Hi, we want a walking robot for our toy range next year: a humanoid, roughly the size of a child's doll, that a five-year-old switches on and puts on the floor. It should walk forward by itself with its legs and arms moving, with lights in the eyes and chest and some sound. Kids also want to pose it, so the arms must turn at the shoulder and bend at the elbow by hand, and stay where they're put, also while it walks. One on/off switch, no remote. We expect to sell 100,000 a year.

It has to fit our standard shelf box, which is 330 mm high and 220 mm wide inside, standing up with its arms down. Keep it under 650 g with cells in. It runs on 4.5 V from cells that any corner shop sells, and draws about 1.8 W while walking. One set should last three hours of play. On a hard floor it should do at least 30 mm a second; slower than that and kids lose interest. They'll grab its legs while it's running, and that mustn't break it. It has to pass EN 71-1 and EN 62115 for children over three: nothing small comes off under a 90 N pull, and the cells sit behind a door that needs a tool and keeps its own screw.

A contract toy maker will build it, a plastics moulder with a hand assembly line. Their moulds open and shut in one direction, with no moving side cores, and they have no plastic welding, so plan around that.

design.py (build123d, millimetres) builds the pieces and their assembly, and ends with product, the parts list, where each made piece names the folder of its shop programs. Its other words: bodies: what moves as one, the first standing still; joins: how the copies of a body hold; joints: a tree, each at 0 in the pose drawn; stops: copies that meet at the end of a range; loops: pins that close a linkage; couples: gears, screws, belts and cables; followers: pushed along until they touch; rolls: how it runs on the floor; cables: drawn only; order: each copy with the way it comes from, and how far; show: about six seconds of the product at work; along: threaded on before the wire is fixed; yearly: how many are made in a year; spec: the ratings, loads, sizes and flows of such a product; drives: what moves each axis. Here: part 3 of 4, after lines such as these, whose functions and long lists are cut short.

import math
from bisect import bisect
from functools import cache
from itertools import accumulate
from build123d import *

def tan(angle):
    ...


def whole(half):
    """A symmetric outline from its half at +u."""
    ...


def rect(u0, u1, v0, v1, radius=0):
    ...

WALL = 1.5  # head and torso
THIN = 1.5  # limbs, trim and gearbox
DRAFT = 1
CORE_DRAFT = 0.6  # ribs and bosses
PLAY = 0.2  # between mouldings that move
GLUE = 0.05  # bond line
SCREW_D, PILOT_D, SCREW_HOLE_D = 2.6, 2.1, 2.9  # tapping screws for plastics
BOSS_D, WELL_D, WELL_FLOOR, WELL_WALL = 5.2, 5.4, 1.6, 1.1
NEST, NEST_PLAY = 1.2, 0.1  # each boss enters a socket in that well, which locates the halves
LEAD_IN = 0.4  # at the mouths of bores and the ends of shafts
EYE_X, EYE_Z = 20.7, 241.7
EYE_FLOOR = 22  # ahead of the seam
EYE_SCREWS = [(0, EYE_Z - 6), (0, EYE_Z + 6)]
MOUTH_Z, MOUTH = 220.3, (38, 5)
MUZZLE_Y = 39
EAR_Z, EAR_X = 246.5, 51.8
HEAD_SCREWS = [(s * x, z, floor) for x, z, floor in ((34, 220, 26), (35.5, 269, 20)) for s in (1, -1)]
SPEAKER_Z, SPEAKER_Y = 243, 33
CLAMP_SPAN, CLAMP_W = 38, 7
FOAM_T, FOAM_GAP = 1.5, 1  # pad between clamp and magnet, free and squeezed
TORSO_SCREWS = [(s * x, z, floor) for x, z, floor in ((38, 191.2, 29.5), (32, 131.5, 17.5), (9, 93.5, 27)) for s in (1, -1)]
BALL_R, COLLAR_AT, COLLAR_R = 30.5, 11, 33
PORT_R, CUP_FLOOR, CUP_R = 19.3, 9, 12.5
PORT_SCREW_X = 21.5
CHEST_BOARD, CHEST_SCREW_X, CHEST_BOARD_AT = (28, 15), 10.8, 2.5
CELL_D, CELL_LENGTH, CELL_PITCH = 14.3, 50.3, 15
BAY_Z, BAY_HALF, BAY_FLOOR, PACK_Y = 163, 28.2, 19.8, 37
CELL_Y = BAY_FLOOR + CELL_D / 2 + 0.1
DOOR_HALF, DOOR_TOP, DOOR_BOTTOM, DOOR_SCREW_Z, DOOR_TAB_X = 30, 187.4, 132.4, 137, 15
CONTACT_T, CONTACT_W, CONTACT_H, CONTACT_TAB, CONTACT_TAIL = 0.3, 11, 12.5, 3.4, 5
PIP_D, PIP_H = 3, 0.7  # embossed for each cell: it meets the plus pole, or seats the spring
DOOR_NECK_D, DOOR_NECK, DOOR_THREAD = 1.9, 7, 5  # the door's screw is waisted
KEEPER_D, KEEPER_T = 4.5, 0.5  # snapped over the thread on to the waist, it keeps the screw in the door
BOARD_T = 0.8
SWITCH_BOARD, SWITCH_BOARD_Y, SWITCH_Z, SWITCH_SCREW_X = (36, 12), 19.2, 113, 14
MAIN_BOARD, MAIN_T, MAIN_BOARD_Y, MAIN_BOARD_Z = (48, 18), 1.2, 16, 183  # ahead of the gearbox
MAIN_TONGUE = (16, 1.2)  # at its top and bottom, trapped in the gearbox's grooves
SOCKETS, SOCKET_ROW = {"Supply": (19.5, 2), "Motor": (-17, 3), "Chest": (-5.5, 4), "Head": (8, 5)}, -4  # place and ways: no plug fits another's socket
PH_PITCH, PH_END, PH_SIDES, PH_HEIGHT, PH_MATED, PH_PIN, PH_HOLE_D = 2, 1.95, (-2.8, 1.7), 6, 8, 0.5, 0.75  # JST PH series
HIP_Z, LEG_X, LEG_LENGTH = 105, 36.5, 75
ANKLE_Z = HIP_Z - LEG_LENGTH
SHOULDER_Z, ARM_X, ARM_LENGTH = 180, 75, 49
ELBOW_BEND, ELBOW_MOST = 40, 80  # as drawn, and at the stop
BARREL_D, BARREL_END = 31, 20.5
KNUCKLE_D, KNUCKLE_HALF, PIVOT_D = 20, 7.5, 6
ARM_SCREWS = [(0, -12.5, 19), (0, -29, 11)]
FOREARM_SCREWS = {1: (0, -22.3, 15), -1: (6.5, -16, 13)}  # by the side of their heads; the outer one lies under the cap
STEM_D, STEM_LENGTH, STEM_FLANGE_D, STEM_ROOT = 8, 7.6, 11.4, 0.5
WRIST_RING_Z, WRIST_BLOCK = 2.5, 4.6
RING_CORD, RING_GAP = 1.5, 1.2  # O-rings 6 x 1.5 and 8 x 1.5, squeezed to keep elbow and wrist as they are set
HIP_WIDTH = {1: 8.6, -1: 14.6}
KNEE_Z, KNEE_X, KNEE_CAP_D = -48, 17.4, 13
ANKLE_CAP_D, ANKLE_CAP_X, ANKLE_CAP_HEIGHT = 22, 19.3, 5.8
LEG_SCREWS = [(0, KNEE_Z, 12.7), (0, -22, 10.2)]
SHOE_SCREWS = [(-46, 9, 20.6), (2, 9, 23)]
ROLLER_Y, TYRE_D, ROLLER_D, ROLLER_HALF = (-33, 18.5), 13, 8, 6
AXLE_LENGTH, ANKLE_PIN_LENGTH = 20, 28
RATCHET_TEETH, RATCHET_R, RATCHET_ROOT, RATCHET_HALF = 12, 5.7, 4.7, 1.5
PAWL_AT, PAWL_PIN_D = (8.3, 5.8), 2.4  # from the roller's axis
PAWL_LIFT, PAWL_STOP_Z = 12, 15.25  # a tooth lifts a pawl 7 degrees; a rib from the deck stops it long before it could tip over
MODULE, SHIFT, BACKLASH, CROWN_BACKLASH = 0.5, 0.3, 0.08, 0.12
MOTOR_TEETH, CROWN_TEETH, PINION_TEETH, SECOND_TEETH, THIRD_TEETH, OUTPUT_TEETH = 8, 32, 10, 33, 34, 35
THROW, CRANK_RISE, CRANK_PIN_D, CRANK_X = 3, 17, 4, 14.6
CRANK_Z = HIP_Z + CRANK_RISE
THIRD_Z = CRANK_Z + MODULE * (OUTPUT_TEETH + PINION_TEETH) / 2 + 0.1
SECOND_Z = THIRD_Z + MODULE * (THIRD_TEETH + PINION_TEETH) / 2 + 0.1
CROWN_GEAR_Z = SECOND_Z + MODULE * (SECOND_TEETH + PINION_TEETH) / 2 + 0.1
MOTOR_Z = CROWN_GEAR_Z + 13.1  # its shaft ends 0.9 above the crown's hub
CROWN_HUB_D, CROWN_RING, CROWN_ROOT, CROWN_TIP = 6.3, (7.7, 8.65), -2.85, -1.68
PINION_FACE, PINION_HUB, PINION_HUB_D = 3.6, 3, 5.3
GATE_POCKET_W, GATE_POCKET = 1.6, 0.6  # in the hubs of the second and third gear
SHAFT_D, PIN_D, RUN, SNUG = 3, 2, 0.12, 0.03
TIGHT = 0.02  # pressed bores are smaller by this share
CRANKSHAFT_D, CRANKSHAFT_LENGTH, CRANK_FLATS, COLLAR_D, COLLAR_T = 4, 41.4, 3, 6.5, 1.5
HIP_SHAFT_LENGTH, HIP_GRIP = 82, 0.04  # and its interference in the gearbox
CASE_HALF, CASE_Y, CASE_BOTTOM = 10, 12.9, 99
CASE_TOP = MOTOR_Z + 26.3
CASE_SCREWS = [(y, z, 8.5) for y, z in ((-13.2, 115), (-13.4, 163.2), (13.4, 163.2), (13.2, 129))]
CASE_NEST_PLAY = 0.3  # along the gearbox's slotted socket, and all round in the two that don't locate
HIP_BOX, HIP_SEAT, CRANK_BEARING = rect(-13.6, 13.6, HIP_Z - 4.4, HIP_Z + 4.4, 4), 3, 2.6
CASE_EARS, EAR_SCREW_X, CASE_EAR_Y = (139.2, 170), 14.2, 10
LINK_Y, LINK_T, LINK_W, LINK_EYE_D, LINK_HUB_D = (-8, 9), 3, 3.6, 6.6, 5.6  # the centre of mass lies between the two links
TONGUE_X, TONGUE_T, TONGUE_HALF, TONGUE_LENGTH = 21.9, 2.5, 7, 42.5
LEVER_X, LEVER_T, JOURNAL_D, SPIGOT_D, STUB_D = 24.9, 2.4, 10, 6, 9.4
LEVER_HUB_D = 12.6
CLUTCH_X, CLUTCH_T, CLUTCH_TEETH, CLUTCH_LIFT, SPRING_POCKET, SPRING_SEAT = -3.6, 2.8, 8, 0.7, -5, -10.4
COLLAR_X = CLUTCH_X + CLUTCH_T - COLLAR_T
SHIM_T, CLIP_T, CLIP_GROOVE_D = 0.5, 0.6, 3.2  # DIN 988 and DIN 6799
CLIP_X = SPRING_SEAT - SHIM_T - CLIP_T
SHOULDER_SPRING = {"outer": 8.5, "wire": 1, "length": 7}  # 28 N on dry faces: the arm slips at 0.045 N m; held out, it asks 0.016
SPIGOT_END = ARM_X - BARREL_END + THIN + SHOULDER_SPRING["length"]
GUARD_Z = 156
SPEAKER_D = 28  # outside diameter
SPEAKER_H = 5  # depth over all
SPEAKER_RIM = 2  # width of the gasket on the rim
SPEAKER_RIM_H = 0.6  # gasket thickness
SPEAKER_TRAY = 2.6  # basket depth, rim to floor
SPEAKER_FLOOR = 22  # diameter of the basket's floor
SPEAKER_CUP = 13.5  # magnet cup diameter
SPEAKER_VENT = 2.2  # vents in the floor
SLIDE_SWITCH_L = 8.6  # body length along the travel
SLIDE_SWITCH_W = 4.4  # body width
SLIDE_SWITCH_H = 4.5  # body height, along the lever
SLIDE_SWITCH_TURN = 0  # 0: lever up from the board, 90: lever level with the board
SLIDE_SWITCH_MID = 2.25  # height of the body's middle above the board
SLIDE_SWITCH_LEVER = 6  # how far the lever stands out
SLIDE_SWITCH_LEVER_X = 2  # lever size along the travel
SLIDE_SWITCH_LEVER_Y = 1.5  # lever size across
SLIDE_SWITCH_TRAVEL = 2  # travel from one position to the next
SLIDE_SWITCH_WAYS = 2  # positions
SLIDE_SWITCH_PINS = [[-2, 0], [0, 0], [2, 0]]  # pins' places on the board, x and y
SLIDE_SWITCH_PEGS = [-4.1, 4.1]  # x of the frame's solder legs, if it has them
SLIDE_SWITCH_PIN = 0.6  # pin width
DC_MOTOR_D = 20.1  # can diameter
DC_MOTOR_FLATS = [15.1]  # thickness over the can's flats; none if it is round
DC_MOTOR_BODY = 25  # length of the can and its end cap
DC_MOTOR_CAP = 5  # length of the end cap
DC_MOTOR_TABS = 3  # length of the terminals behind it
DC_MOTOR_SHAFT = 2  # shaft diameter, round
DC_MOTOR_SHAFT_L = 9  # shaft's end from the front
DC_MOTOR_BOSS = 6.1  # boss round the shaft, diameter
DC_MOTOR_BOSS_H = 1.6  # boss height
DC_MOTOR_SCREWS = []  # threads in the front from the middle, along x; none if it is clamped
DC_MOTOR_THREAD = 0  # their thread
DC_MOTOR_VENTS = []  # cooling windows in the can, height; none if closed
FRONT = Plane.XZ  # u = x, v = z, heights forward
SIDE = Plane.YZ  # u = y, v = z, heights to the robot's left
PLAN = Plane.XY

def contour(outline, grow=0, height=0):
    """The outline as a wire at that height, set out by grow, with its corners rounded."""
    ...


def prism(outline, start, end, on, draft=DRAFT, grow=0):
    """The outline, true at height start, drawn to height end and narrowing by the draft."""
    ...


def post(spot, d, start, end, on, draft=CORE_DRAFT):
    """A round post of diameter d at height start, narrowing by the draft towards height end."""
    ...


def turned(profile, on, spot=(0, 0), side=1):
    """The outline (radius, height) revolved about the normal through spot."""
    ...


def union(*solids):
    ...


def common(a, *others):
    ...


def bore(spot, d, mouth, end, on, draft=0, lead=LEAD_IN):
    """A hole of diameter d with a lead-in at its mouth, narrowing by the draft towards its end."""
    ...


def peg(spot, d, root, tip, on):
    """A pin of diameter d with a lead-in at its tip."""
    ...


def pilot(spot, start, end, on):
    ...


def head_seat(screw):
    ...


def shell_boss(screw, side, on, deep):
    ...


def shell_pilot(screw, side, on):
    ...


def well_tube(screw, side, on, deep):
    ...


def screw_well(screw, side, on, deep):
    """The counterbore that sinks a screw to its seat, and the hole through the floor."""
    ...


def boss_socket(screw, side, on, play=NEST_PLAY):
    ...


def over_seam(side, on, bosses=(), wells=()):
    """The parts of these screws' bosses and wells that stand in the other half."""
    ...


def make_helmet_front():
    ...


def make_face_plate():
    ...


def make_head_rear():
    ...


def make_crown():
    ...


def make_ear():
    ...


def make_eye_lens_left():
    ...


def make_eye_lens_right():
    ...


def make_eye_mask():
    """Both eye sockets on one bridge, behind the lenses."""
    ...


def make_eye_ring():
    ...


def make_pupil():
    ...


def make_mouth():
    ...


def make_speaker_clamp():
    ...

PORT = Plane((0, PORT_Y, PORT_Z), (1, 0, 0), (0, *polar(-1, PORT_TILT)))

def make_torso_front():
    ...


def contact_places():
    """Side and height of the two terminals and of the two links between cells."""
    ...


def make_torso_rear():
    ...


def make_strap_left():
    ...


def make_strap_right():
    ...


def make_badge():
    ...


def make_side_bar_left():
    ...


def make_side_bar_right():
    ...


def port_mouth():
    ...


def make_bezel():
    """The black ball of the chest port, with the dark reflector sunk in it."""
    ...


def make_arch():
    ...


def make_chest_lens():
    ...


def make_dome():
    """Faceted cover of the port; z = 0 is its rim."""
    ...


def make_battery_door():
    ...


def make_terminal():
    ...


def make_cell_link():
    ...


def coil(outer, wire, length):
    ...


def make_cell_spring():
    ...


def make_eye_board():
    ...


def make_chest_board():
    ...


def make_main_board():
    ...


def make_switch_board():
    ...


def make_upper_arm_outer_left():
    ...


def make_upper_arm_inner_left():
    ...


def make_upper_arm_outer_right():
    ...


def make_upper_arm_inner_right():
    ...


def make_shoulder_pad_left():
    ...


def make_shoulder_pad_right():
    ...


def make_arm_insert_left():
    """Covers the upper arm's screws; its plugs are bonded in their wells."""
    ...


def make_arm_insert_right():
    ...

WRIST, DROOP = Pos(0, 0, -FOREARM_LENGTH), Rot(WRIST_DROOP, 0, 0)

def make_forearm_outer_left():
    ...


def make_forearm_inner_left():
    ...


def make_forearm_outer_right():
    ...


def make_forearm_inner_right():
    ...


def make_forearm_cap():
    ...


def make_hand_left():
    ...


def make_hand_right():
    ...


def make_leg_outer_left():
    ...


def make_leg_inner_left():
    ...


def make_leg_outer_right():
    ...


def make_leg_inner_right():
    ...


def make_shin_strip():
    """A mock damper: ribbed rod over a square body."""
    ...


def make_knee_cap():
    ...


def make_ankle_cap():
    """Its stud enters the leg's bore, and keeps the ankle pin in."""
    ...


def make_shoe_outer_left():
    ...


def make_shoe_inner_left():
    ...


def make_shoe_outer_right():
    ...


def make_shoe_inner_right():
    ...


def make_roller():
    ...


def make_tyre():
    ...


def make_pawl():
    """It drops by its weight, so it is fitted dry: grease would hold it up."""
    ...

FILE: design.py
@cache
def make_link():
    """As long as the leg; one before it and one behind it keep the sole level. Its hub shows in the leg's wall, where the shaft goes in"""
    end = HIP_WIDTH[-1]
    with BuildPart() as link:
        with BuildSketch():
            with Locations((0, -LEG_LENGTH / 2)):
                Rectangle(LINK_W, LEG_LENGTH)
            with Locations((0, -LEG_LENGTH)):
                Circle(LINK_EYE_D / 2)
        extrude(amount=LINK_T / 2, both=True)
        add(post((0, 0), LINK_HUB_D, end, -LINK_T / 2, PLAN, -0.55))
        add([bore((0, 0), SHAFT_D + RUN + 2 * end * tan(0.55), end, 0, PLAN, 0.55), post((0, 0), SHAFT_D + RUN, 0, -LINK_T, PLAN, 0),
            bore((0, -LEG_LENGTH), SHAFT_D + RUN, -LINK_T / 2, LINK_T, PLAN, 0, 0.3)], mode=Mode.SUBTRACT)
    return link.part


# ======== Drive. Gears are drawn about z, which becomes the robot's x
def half_tooth(count, shift, r):
    """Half the angle that an involute tooth takes up at radius r."""
    pitch, pressure = MODULE * count / 2, math.radians(20)
    roll = math.acos(min(pitch * math.cos(pressure) / r, 1))
    thick = MODULE * (math.pi / 2 + 2 * shift * math.tan(pressure)) - BACKLASH / 2
    return math.degrees(thick / (2 * pitch) + math.tan(pressure) - pressure - math.tan(roll) + roll)


def teeth(count, shift, start, end, turn=0, longer=-0.03):
    """An involute spur gear; with turn = 0 a tooth points along +x. Its tips are so much longer than the standard's."""
    pitch = MODULE * count / 2
    tip, root = pitch + MODULE * (1 + shift) + longer, pitch - MODULE * (1.25 - shift)
    radii, edges = (root, (root + tip) / 2, tip), []
    for k in range(count):
        middle = turn + 360 * k / count
        rising, falling = ([(*polar(r, middle + s * half_tooth(count, shift, r)), start) for r in radii[::-s]] for s in (-1, 1))
        following = (*polar(root, middle + 360 / count - half_tooth(count, shift, root)), start)
        edges += [Edge.make_three_point_arc(*rising), Edge.make_line(rising[-1], falling[0]), Edge.make_three_point_arc(*falling), Edge.make_line(falling[-1], following)]
    return Solid.extrude(Face(Wire(edges)), (0, 0, end - start))


def pinion_teeth(start, end):
    return teeth(PINION_TEETH, SHIFT, start, end, -90)  # a tooth points down


def wheel_teeth(count, start, end):
    return teeth(count, -SHIFT, start, end, 90 + 180 / count, 0.1)  # a gap points up; long tips keep the mesh when the bores' play is taken up


def hub(d, start, end, draft=CORE_DRAFT):
    return post((0, 0), d, start, end, PLAN, draft)


GEAR_ROOM = CASE_HALF - THIN - 0.15
THIRD_FACE = CLUTCH_X + CLUTCH_T + 0.6
CROWN_BACK = CROWN_ROOT - 1.35


def pin_bore(start):
    return bore((0, 0), PIN_D + RUN, start, CASE_HALF, PLAN, 0, 0.3)


def gate_pocket():
    """Keeps the gate's vestige under the hub's thrust face."""
    return prism(rect(0, 3, -GATE_POCKET_W / 2, GATE_POCKET_W / 2), GEAR_ROOM, GEAR_ROOM - GATE_POCKET, PLAN)


@cache
def make_motor_pinion():
    """Only its plain hub grips the shaft, with whose end it is pressed flush; the thin wall under the teeth slips on."""
    with BuildPart() as pinion:
        add([teeth(MOTOR_TEETH, SHIFT, 0, PINION_FACE), hub(PINION_HUB_D, PINION_FACE, PINION_FACE + PINION_HUB)])
        Hole(DC_MOTOR_SHAFT * (1 - TIGHT) / 2)
        add(bore((0, 0), DC_MOTOR_SHAFT + SNUG, 0, PINION_FACE + 0.3, PLAN, 0, 0.2), mode=Mode.SUBTRACT)
    return pinion.part


def crown_tooth(radius):
    """The section of a crown tooth at that radius: the rack that the motor's pinion rolls on there."""
    rolling = radius * MOTOR_TEETH / CROWN_TEETH
    slope = math.sqrt((rolling / (MODULE * MOTOR_TEETH / 2 * math.cos(math.radians(20)))) ** 2 - 1)
    half = rolling * math.radians(180 / MOTOR_TEETH - half_tooth(MOTOR_TEETH, SHIFT, rolling)) - CROWN_BACKLASH / 2
    return SIDE * contour(whole([(half - (rolling + z) * slope, z) for z in (CROWN_ROOT - 0.05, CROWN_TIP)]), 0, radius)


@cache
def make_crown_gear():
    """It stands against the wall that the teeth's thrust pushes it to."""
    tooth = Solid.make_loft([crown_tooth(r) for r in CROWN_RING], ruled=True)
    thrust = THIN - CASE_HALF + 0.02
    with BuildPart() as gear:
        add(post((0, 0), 2 * CROWN_RING[1] + 0.15, CROWN_BACK, CROWN_ROOT, PLAN, 0))
        add([Rot(0, 0, 90 + 360 * (k + 0.5) / CROWN_TEETH) * tooth for k in range(CROWN_TEETH)])
        add([hub(CROWN_HUB_D, 2.9, CROWN_ROOT, -CORE_DRAFT), pinion_teeth(2.9, 6.9), hub(3.8, 6.9, GEAR_ROOM), hub(4.2, CROWN_BACK, thrust)])
        add(pin_bore(thrust), mode=Mode.SUBTRACT)
    return gear.part

@cache
def make_second_gear():
    with BuildPart() as gear:
        add([wheel_teeth(SECOND_TEETH, 3.5, 6.3), pinion_teeth(-1.1, 3.5), hub(4.2, 6.3, GEAR_ROOM, DRAFT), hub(3.8, -1.1, -GEAR_ROOM, DRAFT)])
        Hole((PIN_D + RUN) / 2)
        add([hub(PIN_D + RUN, start, end, -CORE_DRAFT) for start, end in ((-0.5, -GEAR_ROOM), (4.5, GEAR_ROOM))], mode=Mode.SUBTRACT)  # it runs on the land between these
        add(gate_pocket(), mode=Mode.SUBTRACT)
    return gear.part


@cache
def make_third_gear():
    with BuildPart() as gear:
        add([wheel_teeth(THIRD_TEETH, THIRD_FACE, 2.8), pinion_teeth(-GEAR_ROOM, THIRD_FACE), hub(4.2, 2.8, GEAR_ROOM)])
        add([pin_bore(-GEAR_ROOM), gate_pocket()], mode=Mode.SUBTRACT)
    return gear.part


def clutch_teeth(grow=0):
    """Their flanks lie at 45 degrees: the clutch slips at 0.10 to 0.15 N m, greased or dry."""
    tooth = whole([(0.4 + CLUTCH_LIFT, CLUTCH_X + 0.1), (0.3, CLUTCH_X - CLUTCH_LIFT)])
    return [Rot(0, 0, 360 * k / CLUTCH_TEETH) * prism(tooth, 4.2 - 4 * grow, 6.6 + 4 * grow, SIDE, 0, grow) for k in range(CLUTCH_TEETH)]


@cache
def make_output_gear():
    """Loose on the crankshaft; the spring holds it in the clutch ring's teeth."""
    with BuildPart() as gear:
        add(wheel_teeth(OUTPUT_TEETH, CLUTCH_X - 3.8, CLUTCH_X))
        add([*clutch_teeth(0.03), post((0, 0), CLUTCH_SPRING["outer"] + 0.6, CLUTCH_X - 4, SPRING_POCKET, PLAN, 0)], mode=Mode.SUBTRACT)
        Hole((CRANKSHAFT_D + RUN) / 2)
    return gear.part


def shaft_collar(grow=0):
    return post((0, 0), COLLAR_D + 2 * grow, COLLAR_X, COLLAR_X + COLLAR_T, PLAN, 0)


@cache
def make_clutch_ring():
    """Pressed over the crankshaft's knurled collar, against which the spring pushes it."""
    with BuildPart() as ring:
        add([post((0, 0), 14, CLUTCH_X, CLUTCH_X + CLUTCH_T, PLAN, 0), *clutch_teeth()])
        add([shaft_collar(-SNUG), bore((0, 0), CRANKSHAFT_D + RUN, COLLAR_X, CLUTCH_X - 1, PLAN, 0, 0.3)], mode=Mode.SUBTRACT)
    return ring.part


CLUTCH_SPRING = {"outer": 6.4, "wire": 0.7, "length": SPRING_POCKET - SPRING_SEAT}


def make_clutch_spring():
    return coil(**CLUTCH_SPRING)


def flatted(start, end, grow=0):
    """An end of the crankshaft: its two flats drive a crank and set it in phase."""
    return common(peg((0, 0), CRANKSHAFT_D + 2 * grow, start, end, PLAN), prism(rect(-3, 3, -CRANK_FLATS / 2, CRANK_FLATS / 2), start, end, PLAN, 0, grow))


@cache
def make_crank():
    """Pressed on until the shaft meets the floor of its bore."""
    with BuildPart() as crank:
        add([post((0, 0), 11, TONGUE_X - 2.2, TONGUE_X - PLAY, PLAN, 0), hub(7.6, TONGUE_X - 2.2, CRANK_X)])
        add(peg((0, THROW), CRANK_PIN_D, TONGUE_X - PLAY, TONGUE_X + TONGUE_T + LEAD_IN, PLAN))
        add([flatted(CRANK_X, CRANKSHAFT_LENGTH / 2, -TIGHT * CRANK_FLATS / 2), post((0, 0), CRANKSHAFT_D + 0.6, CRANK_X, CRANK_X + 0.8, PLAN, 45)], mode=Mode.SUBTRACT)
    return crank.part


def rod(d, length):
    with BuildPart() as shaft:
        Cylinder(d / 2, length)
        chamfer(shaft.edges().filter_by(GeomType.CIRCLE), LEAD_IN)
    return shaft.part


def make_crankshaft():
    """The clutch spring's force closes in it, between the collar and the clip in the groove."""
    with BuildPart() as shaft:
        Cylinder(CRANKSHAFT_D / 2, 2 * CRANK_X)
        add([shaft_collar(), *(flatted(s * CRANK_X, s * CRANKSHAFT_LENGTH / 2) for s in (1, -1))])
        with BuildSketch(Plane.XY.offset(CLIP_X)):
            Circle(CRANKSHAFT_D)
            Circle(CLIP_GROOVE_D / 2, mode=Mode.SUBTRACT)
        extrude(amount=CLIP_T + 0.05, mode=Mode.SUBTRACT)
    return shaft.part


def make_hip_shaft():
    return rod(SHAFT_D, HIP_SHAFT_LENGTH)


@cache
def make_arm_lever():
    """Rocks on the gearbox's stub and in the torso's side; a spring on its spigot presses the arm against it"""
    reach, end = SHOULDER_Z - HIP_Z - TONGUE_LENGTH, ARM_X - BARREL_END
    with BuildPart() as lever:
        with BuildSketch(Plane.XY.offset(LEVER_X)):
            add(Face(contour(whole([(4.4, -reach - 5.6, 3.8), (6, 0)]))))
            with Locations((0, -reach - 0.8)):
                SlotCenterToCenter(2.6, CRANK_PIN_D + PLAY, rotation=90, mode=Mode.SUBTRACT)
        extrude(amount=LEVER_T)
        add([hub(LEVER_HUB_D, LEVER_X, end - 3), post((0, 0), JOURNAL_D, end - 3, end, PLAN, 0), hub(SPIGOT_D, end, SPIGOT_END)])
        add([bore((0, 0), STUB_D + PLAY, LEVER_X, end - 5, PLAN, CORE_DRAFT), pilot((0, 0), SPIGOT_END, end - 6, PLAN)], mode=Mode.SUBTRACT)
    return lever.part


def make_shoulder_spring():
    return coil(**SHOULDER_SPRING)


def case_outline():
    return [(-CASE_Y, CASE_BOTTOM, 4), (CASE_Y, CASE_BOTTOM, 3), (CASE_Y, CASE_TOP, 2), (-CASE_Y, CASE_TOP, 2)]


def case_form(side, grow=0):
    stub = STUB_D + 2 * (LEVER_X - 5) * tan(CORE_DRAFT)  # at its root, so that it has its size where the lever runs
    towers = [(CRANK_Z, 12, CRANK_X - 0.1, CRANK_BEARING), (SHOULDER_Z, 12.6, LEVER_X - PLAY, THIN), (SHOULDER_Z, stub, LEVER_X + 7, THIN)]  # height, diameter, end, end wall
    return union(prism(case_outline(), 0, side * (CASE_HALF + grow), SIDE, DRAFT, grow),
        prism(HIP_BOX, 0, side * (TONGUE_X - PLAY + grow * HIP_SEAT / THIN), SIDE, DRAFT, grow),
        *(post((0, z), d + 2 * grow, side * 5, side * (x + grow * wall / THIN), SIDE) for z, d, x, wall in towers))


def shaft_seats(side):
    """The hip's and the links' shafts are pressed through the end walls of the box, next to their loads; the crankshaft runs in the tower."""
    end, bearing = TONGUE_X - PLAY, CRANK_X - 0.1
    seats = [bore((y, HIP_Z), SHAFT_D - HIP_GRIP, side * mouth, side * (end - HIP_SEAT / 2), SIDE, 0, 0.3) for y in (0, *LINK_Y) for mouth in (end, end - HIP_SEAT)]
    return [*seats, bore((0, CRANK_Z), CRANKSHAFT_D + RUN, side * (bearing - CRANK_BEARING), side * (bearing + 1), SIDE)]


def case_wells(side):
    return [cut for p in CASE_SCREWS for cut in screw_well(p, 1, SIDE, 12) if side > 0]


def case_sockets():
    """A round socket and a slotted one above it locate the halves; the other two only lead their bosses to the screws"""
    datum, above, *others = CASE_SCREWS
    with BuildPart() as slot:
        for lead, depth, taper in ((0, NEST, 0), (0.3, 0.3, 45)):
            with BuildSketch(SIDE):
                with Locations(above[:2]):
                    SlotOverall(BOSS_D + CASE_NEST_PLAY + 2 * lead, BOSS_D + NEST_PLAY + 2 * lead, rotation=90)
            extrude(amount=depth, taper=taper)
    return [boss_socket(datum, 1, SIDE), slot.part, *(boss_socket(p, 1, SIDE, CASE_NEST_PLAY) for p in others)]


def board_groove(side):
    reach = MAIN_BOARD[1] / 2 + MAIN_TONGUE[1]
    return prism(rect(-MAIN_BOARD_Y - MAIN_T, -MAIN_BOARD_Y, MAIN_BOARD_Z - reach, MAIN_BOARD_Z + reach), 0, side * (MAIN_TONGUE[0] / 2 + 0.05), SIDE, CORE_DRAFT, 0.1)


def board_rails(side):
    edge = MAIN_BOARD[1] / 2 + 0.15
    return [prism(rect(-MAIN_BOARD_Y - MAIN_T - 1.3, 1 - CASE_Y, MAIN_BOARD_Z + s * edge, MAIN_BOARD_Z + s * (edge + 2.2)), 0, side * (CASE_HALF - 0.4), SIDE, CORE_DRAFT) for s in (1, -1)]


def case(side):
    pins = [(0, z) for z in (THIRD_Z, SECOND_Z, CROWN_GEAR_Z)]
    lug = WELL_D + 2.6
    with BuildPart() as room:
        add(case_form(side, -THIN))
        add(prism(rect(-10.3, 10.3, MOTOR_Z + 20, MOTOR_Z + DC_MOTOR_BODY + 0.15), 0, side * 7.7, SIDE, CORE_DRAFT))  # the motor's end cap
        add([well_tube(p, 1, SIDE, CASE_HALF) if side > 0 else shell_boss(p, -1, SIDE, CASE_HALF) for p in CASE_SCREWS], mode=Mode.SUBTRACT)
        motor = Pos(0, 0, MOTOR_Z) * union(common(post((0, 0), DC_MOTOR_D + 0.1, 0, 25, PLAN, 0), prism(rect(-7.6, 7.6, -12, 12), 0, 25, PLAN, 0)),
            post((0, 0), DC_MOTOR_BOSS + SNUG, -3, 1, PLAN, 0))
        add([prism(rect(-CASE_Y, CASE_Y, z, z + 1.2), 0, side * CASE_HALF, SIDE, -CORE_DRAFT) - motor for z in (MOTOR_Z - 1.32, MOTOR_Z + 2.6, MOTOR_Z + 17.6)],
            mode=Mode.SUBTRACT)  # the motor's cradle
    with BuildPart() as half:
        add(case_form(side))
        add([post(p, 5, side * 9, side * (CASE_HALF + 2.6), SIDE) for p in pins])
        add([post(p[:2], lug if side > 0 else BOSS_D + 0.6, 0, side * (CASE_HALF - 0.4), SIDE, DRAFT) for p in CASE_SCREWS])
        add(board_rails(side))
        add(prism(rect(CASE_Y - 1.5, CASE_Y - 0.2, GUARD_Z - 2, GUARD_Z + 2), side * 9, side * (LEVER_X - 1), SIDE, CORE_DRAFT))  # keeps the leads off the leg's tongue
        for z in CASE_EARS:  # forked ears for the screws into the torso
            fork = [(side * x, z + v, r) for x, v, r in ((20, -1.6, 0), (EAR_SCREW_X - 1.5, -1.4, 1.2), (EAR_SCREW_X - 1.5, 1.4, 1.2), (20, 1.6, 0))]
            add(prism(rect(CASE_EAR_Y - 2.05, CASE_EAR_Y + 0.05, z - 3.6, z + 3.6), side * 9, side * 17.5, SIDE, CORE_DRAFT) - prism(fork, 0, -15, FRONT, 0))
        add([room.part, *case_notches(side)], mode=Mode.SUBTRACT)
        if side < 0:
            add(over_seam(-1, SIDE, bosses=CASE_SCREWS))
        add([*shaft_seats(side), *case_wells(side), *(bore(p, PIN_D + SNUG, side * (CASE_HALF - THIN), side * 11.1, SIDE) for p in pins),
            *(case_sockets() if side > 0 else (shell_pilot(p, -1, SIDE) for p in CASE_SCREWS))], mode=Mode.SUBTRACT)
    return half.part


def case_notches(side):
    return [prism(rect(-8, 8, CASE_TOP - 3, CASE_TOP + 1), 0, side * 3.3, SIDE), board_groove(side)]  # the motor's terminals stand out at the top


@cache
def make_gearbox_left():
    return case(1)


@cache
def make_gearbox_right():
    return case(-1)


# ======== Bought pieces
def make_speaker_basket():
    a, b, g = SPEAKER_D / 2 - SPEAKER_RIM - 0.8, SPEAKER_FLOOR / 2, -SPEAKER_RIM_H
    with BuildPart() as basket:
        with BuildSketch(Plane.XZ):  # 0.5 mm sheet, pressed to a tray with a flat rim
            with BuildLine():
                Polyline((0, -SPEAKER_TRAY), (b, -SPEAKER_TRAY), (a, g), (SPEAKER_D / 2, g), (SPEAKER_D / 2, g - 0.5), (a + 0.5, g - 0.5), (b + 0.4, -SPEAKER_TRAY - 0.5), (0, -SPEAKER_TRAY - 0.5), close=True)
            make_face()
        revolve(axis=Axis.Z)
        with PolarLocations((SPEAKER_CUP + SPEAKER_FLOOR) / 4, 6):
            Cylinder(SPEAKER_VENT / 2, 100, mode=Mode.SUBTRACT)
        with Locations((0, 0, -SPEAKER_H)):
            Cylinder(SPEAKER_CUP / 2, SPEAKER_H - SPEAKER_TRAY, align=(Align.CENTER, Align.CENTER, Align.MIN))  # the magnet in its cup
        fillet(basket.edges().group_by(Axis.Z)[0], 0.5)
    return basket.part


def make_speaker_cone():
    a, g, c = SPEAKER_D / 2 - SPEAKER_RIM, -SPEAKER_RIM_H, SPEAKER_CUP * 0.36
    roll, low = 0.07 * SPEAKER_D, -SPEAKER_TRAY + 0.6
    with BuildPart() as cone:
        with BuildSketch(Plane.XZ):  # rim, roll, cone and dome: one curve drawn twice, 0.25 mm apart
            with BuildLine():
                for up in (0, 0.25):
                    Line((a - 0.02, g + up), (a - 0.8, g + up))
                    ThreePointArc((a - 0.8, g + up), (a - 0.8 - roll / 2, g + up + 0.1 * roll), (a - 0.8 - roll, g + up))
                    Line((a - 0.8 - roll, g + up), (c, low + up))
                    ThreePointArc((c, low + up), (c / 2, low + up + 0.19 * c), (0, low + up + 0.25 * c))
                Line((a - 0.02, g), (a - 0.02, g + 0.25))
                Line((0, low + 0.25 * c), (0, low + 0.25 * c + 0.25))
            make_face()
        revolve(axis=Axis.Z)
    return cone.part


def make_speaker_gasket():
    with BuildPart() as gasket:
        Cylinder(SPEAKER_D / 2, SPEAKER_RIM_H, align=(Align.CENTER, Align.CENTER, Align.MAX))
        Cylinder(SPEAKER_D / 2 - SPEAKER_RIM, SPEAKER_RIM_H, align=(Align.CENTER, Align.CENTER, Align.MAX), mode=Mode.SUBTRACT)
    return gasket.part


def make_speaker_terminals():
    wide = (SPEAKER_FLOOR - SPEAKER_CUP) / 2 - 0.6
    with BuildPart() as terminals:
        with Locations((0, -(SPEAKER_FLOOR + SPEAKER_CUP) / 4, -SPEAKER_TRAY - 0.5)):
            Box(SPEAKER_CUP * 0.38, wide, 0.6, align=(Align.CENTER, Align.CENTER, Align.MAX))
        with Locations((-SPEAKER_CUP * 0.1, -(SPEAKER_FLOOR + SPEAKER_CUP) / 4, -SPEAKER_TRAY - 1.1), (SPEAKER_CUP * 0.1, -(SPEAKER_FLOOR + SPEAKER_CUP) / 4, -SPEAKER_TRAY - 1.1)):
            Cylinder(min(wide, SPEAKER_CUP * 0.2) * 0.4, 0.2, align=(Align.CENTER, Align.CENTER, Align.MAX))  # solder
    return terminals.part


def make_speaker_pad():
    with BuildPart() as pad:
        Cylinder(CLAMP_W / 2, FOAM_T, align=(Align.CENTER, Align.CENTER, Align.MIN))
    return pad.part


def make_slide_switch_body():
    run = SLIDE_SWITCH_TRAVEL * (SLIDE_SWITCH_WAYS - 1)
    with BuildPart() as body:
        with Locations(Location((0, 0, SLIDE_SWITCH_MID), (SLIDE_SWITCH_TURN, 0, 0))):
            Box(SLIDE_SWITCH_L - 0.4, SLIDE_SWITCH_W - 0.4, SLIDE_SWITCH_H)  # base
            with Locations((0, 0, 0.4)):
                Box(SLIDE_SWITCH_L, SLIDE_SWITCH_W, SLIDE_SWITCH_H - 0.8)  # steel frame folded round it
            with Locations((0, 0, SLIDE_SWITCH_H / 2)):
                Box(SLIDE_SWITCH_LEVER_X + run + 0.2, SLIDE_SWITCH_LEVER_Y + 0.2, 2, mode=Mode.SUBTRACT)
        with Locations(*[(x, y, -1.2) for x, y in SLIDE_SWITCH_PINS]):
            Box(SLIDE_SWITCH_PIN, 0.4, 4)
        for x in SLIDE_SWITCH_PEGS:
            with Locations((x, 0, -1)):
                Box(0.3, 1.1, 4)
    return body.part


def make_slide_switch_lever():
    with BuildPart() as lever:  # drawn at the -x end of its travel
        with Locations(Location((-SLIDE_SWITCH_TRAVEL * (SLIDE_SWITCH_WAYS - 1) / 2, 0, SLIDE_SWITCH_MID), (SLIDE_SWITCH_TURN, 0, 0))):
            with Locations((0, 0, SLIDE_SWITCH_H / 2 - 0.95)):
                Box(SLIDE_SWITCH_LEVER_X, SLIDE_SWITCH_LEVER_Y, SLIDE_SWITCH_LEVER + 0.95, align=(Align.CENTER, Align.CENTER, Align.MIN))
    return lever.part


def dc_motor_helper(width, top, length):
    with BuildSketch(Plane.XY.offset(top)) as outline:
        Circle(width / 2)
        for flats in DC_MOTOR_FLATS:
            Rectangle(width + 1, flats + width - DC_MOTOR_D, mode=Mode.INTERSECT)
    return extrude(outline.sketch, -length)


def make_dc_motor_motor():
    top = Align.CENTER, Align.CENTER, Align.MAX
    with BuildPart() as motor:
        add(dc_motor_helper(DC_MOTOR_D, 0, DC_MOTOR_BODY - DC_MOTOR_CAP))
        fillet(motor.faces().sort_by(Axis.Z)[-1].edges(), 0.9)  # the can is drawn from sheet
        add(dc_motor_helper(DC_MOTOR_D - 1, DC_MOTOR_CAP - DC_MOTOR_BODY, DC_MOTOR_CAP))  # plastic end cap
        Cylinder(DC_MOTOR_BOSS / 2, DC_MOTOR_BOSS_H, align=(Align.CENTER, Align.CENTER, Align.MIN))
        Cylinder(DC_MOTOR_SHAFT / 2 + 0.02, 2 * DC_MOTOR_BOSS_H + 2, mode=Mode.SUBTRACT)
        with Locations((0, 0, -DC_MOTOR_BODY)):
            Cylinder(DC_MOTOR_BOSS / 2, DC_MOTOR_TABS / 2, align=top)  # rear bearing
        with Locations((-DC_MOTOR_D * 0.33, 0, -DC_MOTOR_BODY), (DC_MOTOR_D * 0.33, 0, -DC_MOTOR_BODY)):
            Box(0.4, DC_MOTOR_D * 0.1, DC_MOTOR_TABS, align=top)  # terminals
        for x in DC_MOTOR_SCREWS:
            with Locations((x, 0, 0)):
                Cylinder(DC_MOTOR_THREAD / 2, 6, mode=Mode.SUBTRACT)
        for high in DC_MOTOR_VENTS:
            with Locations((0, DC_MOTOR_D / 2, -high), (0, -DC_MOTOR_D / 2, -high)):
                Box(DC_MOTOR_D * 0.35, 4, high, mode=Mode.SUBTRACT)
    return motor.part


def make_dc_motor_shaft():
    with BuildPart() as shaft:
        with Locations((0, 0, -DC_MOTOR_BOSS_H - 0.9)):
            Cylinder(DC_MOTOR_SHAFT / 2, DC_MOTOR_SHAFT_L + DC_MOTOR_BOSS_H + 0.9, align=(Align.CENTER, Align.CENTER, Align.MIN))
        chamfer(shaft.edges().group_by(Axis.Z)[-1], 0.2)
    return shaft.part


def tapping_screw(length):
    with BuildPart() as screw:
        add(turned([(0, -length), (0.26, -length), (SCREW_D / 2, 0.8 * SCREW_D - length), (SCREW_D / 2, 0), (2.47, 0), (2.47, 1.25), (1.65, 2.16), (0, 2.16)], PLAN))
        with BuildSketch(Plane.XY.offset(2.16)):  # cross recess
            Rectangle(2.4, 0.55)
            Rectangle(0.55, 2.4)
        extrude(amount=-1.1, mode=Mode.SUBTRACT)
    return screw.part


def make_door_screw():
    r, tip = SCREW_D / 2, -DOOR_NECK - DOOR_THREAD
    with BuildPart() as screw:
        add(tapping_screw(DOOR_NECK))
        split(bisect_by=Plane.XY, keep=Keep.TOP)
        add(turned([(0, tip), (r - 0.4, tip), (r, tip + 0.5), (r, -DOOR_NECK), (DOOR_NECK_D / 2, -DOOR_NECK), (DOOR_NECK_D / 2, 0), (0, 0)], PLAN))
    return screw.part


def make_clutch_clip():
    with BuildPart() as clip:
        with BuildSketch():
            Circle(3.5)
            Circle(CLIP_GROOVE_D / 2, mode=Mode.SUBTRACT)
            Rectangle(4, 2.7, align=(Align.MIN, Align.CENTER), mode=Mode.SUBTRACT)
        extrude(amount=CLIP_T)
    return clip.part


def ph_outline(ways, grow=0):
    half = (ways - 1) * PH_PITCH / 2 + PH_END
    return rect(-half - grow, half + grow, PH_SIDES[0] - grow, PH_SIDES[1] + grow)


def ph_key(ways, start):
    half = (ways - 1) * PH_PITCH / 2 + 0.5
    return prism(rect(-half, half, 1, PH_SIDES[1]), start, PH_HEIGHT, PLAN, 0)


def ph_pins(ways):
    return [prism(rect(x - PH_PIN / 2, x + PH_PIN / 2, -PH_PIN / 2, PH_PIN / 2), -3.4, 5.2, PLAN, 0) for x in ((k - (ways - 1) / 2) * PH_PITCH for k in range(ways))]


def socket(ways):
    """A shrouded header with a key window in one wall; z = 0 is the board."""
    with BuildPart() as header:
        add(prism(ph_outline(ways), 0, PH_HEIGHT, PLAN, 0))
        add([prism(ph_outline(ways, -0.5), 1.5, PH_HEIGHT, PLAN, 0), ph_key(ways, 2)], mode=Mode.SUBTRACT)
        add(ph_pins(ways))
    return header.part


def plug(ways):
    with BuildPart() as housing:
        add([prism(ph_outline(ways, -0.5), 1.5, PH_MATED, PLAN, 0), prism(ph_outline(ways), PH_MATED - 1, PH_MATED, PLAN, 0), ph_key(ways, 2.5)])
        add(ph_pins(ways), mode=Mode.SUBTRACT)
    return housing.part


def washer(hole, outside, thick):
    with BuildPart() as ring:
        with BuildSketch():
            Circle(outside / 2)
            Circle(hole / 2, mode=Mode.SUBTRACT)
        extrude(amount=thick)
    return ring.part


def o_ring(hole, cord):
    with BuildPart() as ring:
        Torus((hole + cord) / 2, cord / 2)
    return ring.part


def dowel(d, length):
    with BuildPart() as pin:
        Cylinder(d / 2, length, align=(Align.CENTER, Align.CENTER, Align.MIN))
        chamfer(pin.edges().filter_by(GeomType.CIRCLE), d / 10)
    return pin.part


def make_cell():
    r = CELL_D / 2
    with BuildPart() as cell:
        add(turned([(0, 0), (r - 0.4, 0), (r, 0.5), (r, 48.6), (r - 0.4, 49.1), (2.55, 49.1), (2.55, CELL_LENGTH), (0, CELL_LENGTH)], PLAN))
    return cell.part


# ======== Places. Of each pair, the left copy comes first.
SIDES = {1: "left", -1: "right"}
X, Y, Z = (1, 0, 0), (0, 1, 0), (0, 0, 1)


def facing(origin, z_dir, x_dir=None):
    return Plane(origin=origin, x_dir=x_dir, z_dir=z_dir).location


def sideways(s, x, y, z):
    """A place whose z points to that side."""
    return facing((x, y, z), (s, 0, 0), (0, s, 0))


HIP = {s: Pos(s * LEG_X, 0, HIP_Z) for s in SIDES}
FOOT = {s: Pos(s * LEG_X, 0, 0) for s in SIDES}
ARM = {s: Pos(s * ARM_X, 0, SHOULDER_Z) for s in SIDES}
ELBOW = {s: ARM[s] * Pos(0, 0, -ARM_LENGTH) * Rot(-ELBOW_BEND, 0, 0) for s in SIDES}
MOTOR = facing((0, 0, MOTOR_Z), (0, 0, -1), Y)
SPEAKER = facing((0, SPEAKER_Y, SPEAKER_Z), Y, (-1, 0, 0))
SWITCH = FRONT.location * Pos(0, SWITCH_Z, -SWITCH_BOARD_Y - BOARD_T)
MAIN = FRONT.location * Pos(0, MAIN_BOARD_Z, MAIN_BOARD_Y)
SOCKET = {name: MAIN * Pos(x, SOCKET_ROW, MAIN_T) for name, (x, _) in SOCKETS.items()}
WAYS = {name: ways for name, (_, ways) in SOCKETS.items()}
EYES = FRONT.location * Pos(0, EYE_Z, EYE_FLOOR - THIN - 2 - BOARD_T)
LAMPS = PORT.location * Pos(0, 0, CHEST_BOARD_AT - BOARD_T)
TERMINALS, CELL_LINKS = ([facing((s * BAY_HALF, BAY_FLOOR, z), (-s, 0, 0), (0, 0, s)) for s, z in group] for group in contact_places())
CELLS = [(s, BAY_Z + k * CELL_PITCH) for k, s in ((-1, 1), (0, -1), (1, 1))]  # the side of the plus pole, height
ROLLERS = [(s, y) for s in SIDES for y in ROLLER_Y]

if __name__ == "__main__":
    screw_6, screw_8, screw_12 = (tapping_screw(length) for length in (6, 8, 12))
    terminal, cell_link, cell_spring, cell = make_terminal(), make_cell_link(), make_cell_spring(), make_cell()
    hip_shaft, gear_pin, ankle_pin, link_pin, axle = make_hip_shaft(), dowel(PIN_D, 22), dowel(SHAFT_D, ANKLE_PIN_LENGTH), dowel(SHAFT_D, 12), dowel(PIN_D, AXLE_LENGTH)
    shoulder_spring, shoulder_washer, elbow_ring, wrist_ring = make_shoulder_spring(), washer(3.2, 9, 0.8), o_ring(PIVOT_D, RING_CORD), o_ring(STEM_D, RING_CORD)
    assembly = Compound(children=[
        make_torso_rear(),  # Torso rear-1
        make_torso_front(),  # Torso front-1
        *[facing((p[0], head_seat(p), p[1]), Y) * screw_8 for p in TORSO_SCREWS],  # Torso screw
        make_strap_left(),  # Strap left-1
        make_strap_right(),  # Strap right-1
        make_badge(),  # Badge-1
        make_side_bar_left(),  # Side bar left-1
        make_side_bar_right(),  # Side bar right-1
        PORT.location * make_bezel(),  # Bezel-1
        PORT.location * make_arch(),  # Arch-1
        PORT.location * Pos(0, 0, port_mouth()) * make_dome(),  # Dome-1
        PORT.location * Pos(0, 0, CUP_FLOOR - THIN) * make_chest_lens(),  # Chest lens-1
        LAMPS * make_chest_board(),  # Chest board-1
        *[LAMPS * Pos(s * CHEST_SCREW_X, 0) * Rot(180, 0, 0) * screw_6 for s in SIDES],  # Chest board screw
        *[PORT.location * Pos(s * PORT_SCREW_X, 0, COLLAR_AT - WALL) * Rot(180, 0, 0) * screw_8 for s in SIDES],  # Bezel screw
        make_battery_door(),  # Battery door-1
        facing((0, PACK_Y, DOOR_SCREW_Z), Y) * make_door_screw(),  # Door screw-1
        facing((0, PACK_Y - THIN - KEEPER_T, DOOR_SCREW_Z), Y) * washer(DOOR_NECK_D, KEEPER_D, KEEPER_T),  # Door screw keeper-1
        *[place * terminal for place in TERMINALS],  # Terminal
        *[place * cell_link for place in CELL_LINKS],  # Cell link
        *[sideways(s, -s * (BAY_HALF - CONTACT_T), CELL_Y, z) * cell_spring for s, z in CELLS],  # Cell spring
        *[sideways(s, s * (BAY_HALF - CONTACT_T - PIP_H - CELL_LENGTH), CELL_Y, z) * cell for s, z in CELLS],  # Cell
        SWITCH * make_switch_board(),  # Switch board-1
        SWITCH * Rot(0, 180, 0) * make_slide_switch_body(),  # Switch body-1
        SWITCH * Rot(0, 180, 0) * make_slide_switch_lever(),  # Switch lever-1
        *[SWITCH * Pos(s * SWITCH_SCREW_X, 0, BOARD_T) * screw_6 for s in SIDES],  # Switch board screw
        MAIN * make_main_board(),  # Main board-1
        SOCKET["Supply"] * socket(WAYS["Supply"]),  # Supply socket-1
        SOCKET["Supply"] * plug(WAYS["Supply"]),  # Supply plug-1
        SOCKET["Motor"] * socket(WAYS["Motor"]),  # Motor socket-1
        SOCKET["Motor"] * plug(WAYS["Motor"]),  # Motor plug-1
        SOCKET["Chest"] * socket(WAYS["Chest"]),  # Chest socket-1
        SOCKET["Chest"] * plug(WAYS["Chest"]),  # Chest plug-1
        SOCKET["Head"] * socket(WAYS["Head"]),  # Head socket-1
        SOCKET["Head"] * plug(WAYS["Head"]),  # Head plug-1
        make_helmet_front(),  # Helmet front-1
        make_face_plate(),  # Face plate-1
        make_head_rear(),  # Head rear-1
        *[facing((p[0], head_seat(p), p[1]), Y) * screw_8 for p in HEAD_SCREWS],  # Head screw
        make_crown(),  # Crown-1
        *[sideways(s, s * (EAR_X + GLUE), 0, EAR_Z) * make_ear() for s in SIDES],  # Ear
        make_eye_lens_left(),  # Eye lens left-1
        make_eye_lens_right(),  # Eye lens right-1
        make_eye_mask(),  # Eye mask-1
        *[FRONT.location * Pos(s * EYE_X, EYE_Z, EYE_FLOOR) * make_eye_ring() for s in SIDES],  # Eye ring
        *[FRONT.location * Pos(s * EYE_X, EYE_Z, EYE_FLOOR - THIN) * make_pupil() for s in SIDES],  # Pupil
        EYES * make_eye_board(),  # Eye board-1
        *[EYES * Pos(x, z - EYE_Z) * Rot(180, 0, 0) * screw_12 for x, z in EYE_SCREWS],  # Eye screw
        FRONT.location * Pos(0, MOUTH_Z, MUZZLE_Y - WALL) * make_mouth(),  # Mouth-1
        SPEAKER * make_speaker_basket(),  # Speaker basket-1
        SPEAKER * make_speaker_cone(),  # Speaker cone-1
        SPEAKER * make_speaker_gasket(),  # Speaker gasket-1
        SPEAKER * make_speaker_terminals(),  # Speaker terminals-1
        SPEAKER * Pos(0, 0, -SPEAKER_H - FOAM_T) * make_speaker_pad(),  # Speaker pad-1
        SPEAKER * Pos(0, 0, -SPEAKER_H - FOAM_GAP - WALL) * make_speaker_clamp(),  # Speaker clamp-1
        *[SPEAKER * Pos(s * CLAMP_SPAN / 2, 0, -SPEAKER_H - FOAM_GAP - WALL) * Rot(180, 0, 0) * screw_8 for s in SIDES],  # Speaker screw
        make_gearbox_left(),  # Gearbox left-1
        make_gearbox_right(),  # Gearbox right-1
        *[sideways(1, head_seat(p), *p[:2]) * screw_8 for p in CASE_SCREWS],  # Gearbox screw
        *[facing((s * EAR_SCREW_X, CASE_EAR_Y - 2, z), (0, -1, 0)) * screw_8 for z in CASE_EARS for s in SIDES],  # Mounting screw
        MOTOR * make_dc_motor_motor(),  # Motor-1
        MOTOR * make_dc_motor_shaft(),  # Motor shaft-1
        MOTOR * Pos(0, 0, DC_MOTOR_SHAFT_L - PINION_FACE - PINION_HUB) * make_motor_pinion(),  # Motor pinion-1
        sideways(1, 0, 0, CROWN_GEAR_Z) * make_crown_gear(),  # Crown gear-1
        sideways(1, 0, 0, SECOND_Z) * make_second_gear(),  # Second gear-1
        sideways(1, 0, 0, THIRD_Z) * make_third_gear(),  # Third gear-1
        *[sideways(1, -11, 0, z) * gear_pin for z in (THIRD_Z, SECOND_Z, CROWN_GEAR_Z)],  # Gear pin
        sideways(1, 0, 0, CRANK_Z) * make_crankshaft(),  # Crankshaft-1
        sideways(1, 0, 0, CRANK_Z) * make_output_gear(),  # Output gear-1
        sideways(1, 0, 0, CRANK_Z) * make_clutch_ring(),  # Clutch ring-1
        sideways(1, SPRING_SEAT, 0, CRANK_Z) * make_clutch_spring(),  # Clutch spring-1
        sideways(1, SPRING_SEAT - SHIM_T, 0, CRANK_Z) * washer(CRANKSHAFT_D + 0.1, 8, SHIM_T),  # Clutch washer-1
        sideways(1, CLIP_X, 0, CRANK_Z) * make_clutch_clip(),  # Clutch clip-1
        *[facing((0, 0, CRANK_Z), (s, 0, 0), Y) * make_crank() for s in SIDES],  # Crank
        *[sideways(1, 0, y, HIP_Z) * hip_shaft for y in (0, *LINK_Y)],  # Hip shaft
        HIP[1] * make_leg_outer_left(),  # Leg outer left-1
        HIP[1] * make_leg_inner_left(),  # Leg inner left-1
        HIP[-1] * make_leg_outer_right(),  # Leg outer right-1
        HIP[-1] * make_leg_inner_right(),  # Leg inner right-1
        *[HIP[s] * sideways(-s, -s * head_seat(p), *p[:2]) * screw_8 for s in SIDES for p in LEG_SCREWS],  # Leg screw
        *[HIP[s] * make_shin_strip() for s in SIDES],  # Shin strip

        *[HIP[s] * sideways(t, t * KNEE_X, 0, KNEE_Z) * make_knee_cap() for s in SIDES for t in SIDES],  # Knee cap
        *[HIP[s] * sideways(t, t * ANKLE_CAP_X, 0, -LEG_LENGTH) * make_ankle_cap() for s in SIDES for t in SIDES],  # Ankle cap
        *[HIP[s] * sideways(-s, 0, y, 0) * make_link() for s in SIDES for y in LINK_Y],  # Link
        FOOT[1] * make_shoe_outer_left(),  # Shoe outer left-1
        FOOT[1] * make_shoe_inner_left(),  # Shoe inner left-1
        FOOT[-1] * make_shoe_outer_right(),  # Shoe outer right-1
        FOOT[-1] * make_shoe_inner_right(),  # Shoe inner right-1
        *[FOOT[s] * sideways(-s, -s * head_seat(p), *p[:2]) * screw_8 for s in SIDES for p in SHOE_SCREWS],  # Shoe screw
        *[FOOT[s] * sideways(1, -ANKLE_PIN_LENGTH / 2, 0, ANKLE_Z) * ankle_pin for s in SIDES],  # Ankle pin
        *[FOOT[s] * sideways(1, -6, y, ANKLE_Z) * link_pin for s in SIDES for y in LINK_Y],  # Link pin
        *[FOOT[s] * sideways(1, -AXLE_LENGTH / 2, y, TYRE_D / 2) * axle for s, y in ROLLERS],  # Axle
        *[FOOT[s] * sideways(1, 0, y, TYRE_D / 2) * make_roller() for s, y in ROLLERS],  # Roller
        *[FOOT[s] * sideways(t, t * (RATCHET_HALF + 0.5), y, TYRE_D / 2) * make_tyre() for s, y in ROLLERS for t in SIDES],  # Tyre
        *[FOOT[s] * sideways(1, 0, y + PAWL_AT[0], TYRE_D / 2 + PAWL_AT[1]) * make_pawl() for s, y in ROLLERS],  # Pawl
        *[sideways(s, 0, 0, SHOULDER_Z) * make_arm_lever() for s in SIDES],  # Arm lever
        *[sideways(s, s * (SPIGOT_END - SHOULDER_SPRING["length"]), 0, SHOULDER_Z) * shoulder_spring for s in SIDES],  # Shoulder spring
        *[sideways(s, s * SPIGOT_END, 0, SHOULDER_Z) * shoulder_washer for s in SIDES],  # Shoulder washer
        *[sideways(s, s * (SPIGOT_END + 0.8), 0, SHOULDER_Z) * screw_12 for s in SIDES],  # Shoulder screw
        ARM[1] * make_upper_arm_outer_left(),  # Upper arm outer left-1
        ARM[1] * make_upper_arm_inner_left(),  # Upper arm inner left-1
        ARM[-1] * make_upper_arm_outer_right(),  # Upper arm outer right-1
        ARM[-1] * make_upper_arm_inner_right(),  # Upper arm inner right-1
        *[ARM[s] * sideways(s, s * head_seat(p), *p[:2]) * screw_8 for s in SIDES for p in ARM_SCREWS],  # Arm screw
        ARM[1] * make_shoulder_pad_left(),  # Shoulder pad left-1
        ARM[-1] * make_shoulder_pad_right(),  # Shoulder pad right-1
        ARM[1] * make_arm_insert_left(),  # Arm insert left-1
        ARM[-1] * make_arm_insert_right(),  # Arm insert right-1
        ELBOW[1] * make_forearm_outer_left(),  # Forearm outer left-1
        ELBOW[1] * make_forearm_inner_left(),  # Forearm inner left-1
        ELBOW[-1] * make_forearm_outer_right(),  # Forearm outer right-1
        ELBOW[-1] * make_forearm_inner_right(),  # Forearm inner right-1
        *[ELBOW[s] * sideways(s * t, s * t * head_seat(p), *p[:2]) * screw_8 for s in SIDES for t, p in FOREARM_SCREWS.items()],  # Forearm screw
        *[ELBOW[s] * sideways(-s, -s * (KNUCKLE_HALF + RING_GAP / 2), 0, 0) * elbow_ring for s in SIDES],  # Elbow O-ring
        *[ELBOW[s] * Rot(0, 0, 90 - 90 * s) * make_forearm_cap() for s in SIDES],  # Forearm cap
        *[ELBOW[s] * WRIST * Pos(0, 0, WRIST_RING_Z) * wrist_ring for s in SIDES],  # Wrist O-ring
        ELBOW[1] * WRIST * make_hand_left(),  # Hand left-1
        ELBOW[-1] * WRIST * make_hand_right(),  # Hand right-1
    ])


# ======== Product
WHITE, BLACK, NATURAL = "white plastic", "black plastic", "#f1efe6 plastic"
ACETAL = "acetal (POM)"
RATIO = CROWN_TEETH / MOTOR_TEETH * SECOND_TEETH * THIRD_TEETH * OUTPUT_TEETH / PINION_TEETH**3
STRIDE = 4 * LEG_LENGTH * THROW / CRANK_RISE  # travel for one turn of the crank
MOTOR_NAME = "small brushed DC motor 130, 6 V, 12500 rpm, knurled shaft"
SPEAKER_NAME = "small loudspeaker 28 x 5, 32 ohm, 0.5 W"
SWITCH_NAME = "slide switch SPDT, 8.6 x 4.4, 2 mm travel, lever 6"


def made(material, finish, *names, **more):
    return {name: {"folder": name.lower().replace(" ", "_"), "material": material, "finish": finish, **more} for name in names}


def bought(what, *names, **more):
    return {name: {"bought": what, **more} for name in names}


def handed(*names):
    return [f"{name} {hand}" for name in names for hand in SIDES.values()]


def copies(name, count, first=1):
    return [f"{name}-{first + k}" for k in range(count)]


def share(name, s, count=1):
    """The copies of a shared piece that belong to one side."""
    return copies(name, count, 1 if s > 0 else count + 1)


def own(name, s):
    return f"{name} {SIDES[s]}-1"


def put(what, way=None, travel=30):
    return {"put": [what] if isinstance(what, str) else what, **({"from": list(way), "travel": travel} if way else {})}


def hinge(name, on, moves, at, **more):
    return {"name": name, "type": "hinge", "on": on, "moves": moves, "at": list(at), "axis": list(X), **more}


def roller_names(s):
    return [(f"{SIDES[s]} {end}", k + (1 if s > 0 else 3), y) for k, (end, y) in enumerate(zip(("front", "rear"), ROLLER_Y))]


def link_names(s):
    return [(f"{SIDES[s]} {end} link", copy, y) for end, copy, y in zip(("front", "rear"), share("Link", s, 2), LINK_Y)]


def side_bodies(s):
    hand = SIDES[s]
    bodies = {
        f"{hand} leg": [own("Leg outer", s), own("Leg inner", s), *share("Leg screw", s, 2), *share("Shin strip", s), *share("Knee cap", s, 2), *share("Ankle cap", s, 2)],
        **{name: [copy] for name, copy, _ in link_names(s)},
        f"{hand} shoe": [own("Shoe outer", s), own("Shoe inner", s), *share("Shoe screw", s, 2), *share("Ankle pin", s), *share("Link pin", s, 2), *share("Axle", s, 2)],
        f"{hand} arm lever": [*share("Arm lever", s), *share("Shoulder spring", s), *share("Shoulder washer", s), *share("Shoulder screw", s)],
        f"{hand} upper arm": [own("Upper arm outer", s), own("Upper arm inner", s), *share("Arm screw", s, 2), own("Shoulder pad", s), own("Arm insert", s)],
        f"{hand} forearm": [own("Forearm outer", s), own("Forearm inner", s), *share("Forearm screw", s, 2), *share("Elbow O-ring", s), *share("Forearm cap", s)],
        f"{hand} hand": [own("Hand", s), *share("Wrist O-ring", s)],
    }
    for end, n, _ in roller_names(s):
        bodies |= {f"{end} roller": [f"Roller-{n}", *copies("Tyre", 2, 2 * n - 1)], f"{end} pawl": [f"Pawl-{n}"]}
    return bodies


def side_joints(s):
    hand, x = SIDES[s], s * LEG_X
    joints = [
        hinge(f"{hand} hip", "torso", f"{hand} leg", (x, 0, HIP_Z)),
        hinge(f"{hand} ankle", f"{hand} leg", f"{hand} shoe", (x, 0, ANKLE_Z)),
        *(hinge(name, "torso", name, (x, y, HIP_Z)) for name, _, y in link_names(s)),
        hinge(f"{hand} arm swing", "torso", f"{hand} arm lever", (s * (ARM_X - BARREL_END - 2), 0, SHOULDER_Z)),
        hinge(f"{hand} shoulder", f"{hand} arm lever", f"{hand} upper arm", (s * (ARM_X - BARREL_END + 1), 0, SHOULDER_Z),
            holds_by=[*share("Shoulder spring", s), own("Upper arm inner", s)]),
        hinge(f"{hand} elbow", f"{hand} upper arm", f"{hand} forearm", (s * ARM_X, 0, SHOULDER_Z - ARM_LENGTH), range=[ELBOW_BEND - ELBOW_MOST, ELBOW_BEND],
            holds_by=[*share("Elbow O-ring", s), own("Upper arm inner", s)]),
        hinge(f"{hand} wrist", f"{hand} forearm", f"{hand} hand", (ELBOW[s] * WRIST * Pos(0, 0, STEM_LENGTH / 2)).position, axis=list(Plane(ELBOW[s]).z_dir),
            holds_by=[*share("Wrist O-ring", s), own("Forearm outer", s)]),
    ]
    for end, _, y in roller_names(s):
        joints += [hinge(f"{end} roller", f"{hand} shoe", f"{end} roller", (x, y, TYRE_D / 2)),
            hinge(f"{end} pawl", f"{hand} shoe", f"{end} pawl", (x, y + PAWL_AT[0], TYRE_D / 2 + PAWL_AT[1]), range=[-PAWL_LIFT, 1])]
    return joints


def side_loops(s):
    hand, x = SIDES[s], s * (TONGUE_X + TONGUE_T / 2)
    return [
        {"between": [f"{hand} leg", "crank"], "type": "slot", "at": [x, 0, CRANK_Z + s * THROW], "axis": X, "along": Z},
        *({"between": [name, f"{hand} shoe"], "at": [s * LEG_X, y, ANKLE_Z], "axis": X} for name, _, y in link_names(s)),
        {"between": [f"{hand} arm lever", f"{hand} leg"], "type": "slot", "at": [s * (LEVER_X + LEVER_T / 2), 0, HIP_Z + TONGUE_LENGTH], "axis": X, "along": Z},
    ]


def side_joins(s):
    outer, inner = share("Knee cap", s, 2)[::s], share("Ankle cap", s, 2)[::s]
    glued = [
        (own("Strap", s), "Torso front-1"), (own("Side bar", s), "Torso front-1"), (own("Eye lens", s), "Face plate-1"), (*share("Eye ring", s), "Eye mask-1"),
        (*share("Pupil", s), "Eye mask-1"), (*share("Ear", s), "Head rear-1"),
        (own("Shoulder pad", s), own("Upper arm outer", s)), (own("Arm insert", s), own("Upper arm outer", s)), (*share("Forearm cap", s), own("Forearm outer", s)),
        (*share("Shin strip", s), own("Leg inner", s)),
        *((cap, own(half, s)) for caps in (outer, inner) for cap, half in zip(caps, ("Leg outer", "Leg inner"))),
    ]
    pressed = [(*share("Crank", s), "Crankshaft-1"), *((shaft, own("Gearbox", s)) for shaft in copies("Hip shaft", 3)),
        *((tyre, f"Roller-{n}") for _, n, _ in roller_names(s) for tyre in copies("Tyre", 2, 2 * n - 1))]
    return [[*pair, "glue"] for pair in glued] + [[*pair, "press"] for pair in pressed]


def leg_steps(s):
    """The shoe is closed round its rollers and the links, and the leg round the shoe."""
    out, inward, hand = (s, 0, 0), (-s, 0, 0), SIDES[s]
    rollers = [{"group": f"{end} roller", "steps": [put(f"Roller-{n}"), put(f"Tyre-{2 * n - 1}", X, 10), put(f"Tyre-{2 * n}", (-1, 0, 0), 10)]} for end, n, _ in roller_names(s)]
    knees, ankles = share("Knee cap", s, 2), share("Ankle cap", s, 2)
    steps = [
        put(own("Shoe outer", s)), put([*share("Axle", s, 2), *share("Link pin", s, 2)], inward), *(put(f"@{end} roller", inward) for end, _, _ in roller_names(s)),
        put(share("Pawl", s, 2), inward), put(share("Link", s, 2), inward),
        put(own("Shoe inner", s), inward), put(share("Shoe screw", s, 2), inward, 40), put(share("Ankle pin", s), out, 45),
        put(own("Leg outer", s), out, 40), put(own("Leg inner", s), inward, 40), put(share("Leg screw", s, 2), inward),
        put(share("Shin strip", s), (0, -1, 0)), put([knees[0], ankles[0]], X, 15), put([knees[1], ankles[1]], (-1, 0, 0), 15),
    ]
    return [*rollers, {"group": f"{hand} leg", "steps": steps}]


def arm_steps(s):
    out, inward, hand = (s, 0, 0), (-s, 0, 0), SIDES[s]
    outer_screw, inner_screw = share("Forearm screw", s, 2)
    return [
        put(own("Upper arm inner", s), out), put(share("Shoulder spring", s), out), put(share("Shoulder washer", s), out), put(share("Shoulder screw", s), out),
        put(own("Upper arm outer", s), out), put(share("Arm screw", s, 2), out), put(own("Shoulder pad", s), Z), put(own("Arm insert", s), out),
        {"group": f"{hand} hand", "steps": [put(own("Hand", s)), put(share("Wrist O-ring", s), Plane(ELBOW[s]).z_dir, 10)]},
        {"group": f"{hand} forearm", "steps": [put(own("Forearm inner", s)), put(share("Elbow O-ring", s), out, 15), put(f"@{hand} hand", out)]},
        put(f"@{hand} forearm", inward, 10), put(own("Forearm outer", s), out), put(outer_screw, out), put(inner_screw, inward, 20), put(share("Forearm cap", s), out, 15),
    ]


AHEAD, BEHIND, RIGHTWARD = (0, -1, 0), Y, (-1, 0, 0)
PORT_OUT, PORT_IN = tuple(PORT.z_dir), tuple(-PORT.z_dir)
SPRUNG_CONTACTS = list(zip(copies("Cell spring", 3), ("Cell link-1", "Cell link-2", "Terminal-2")))
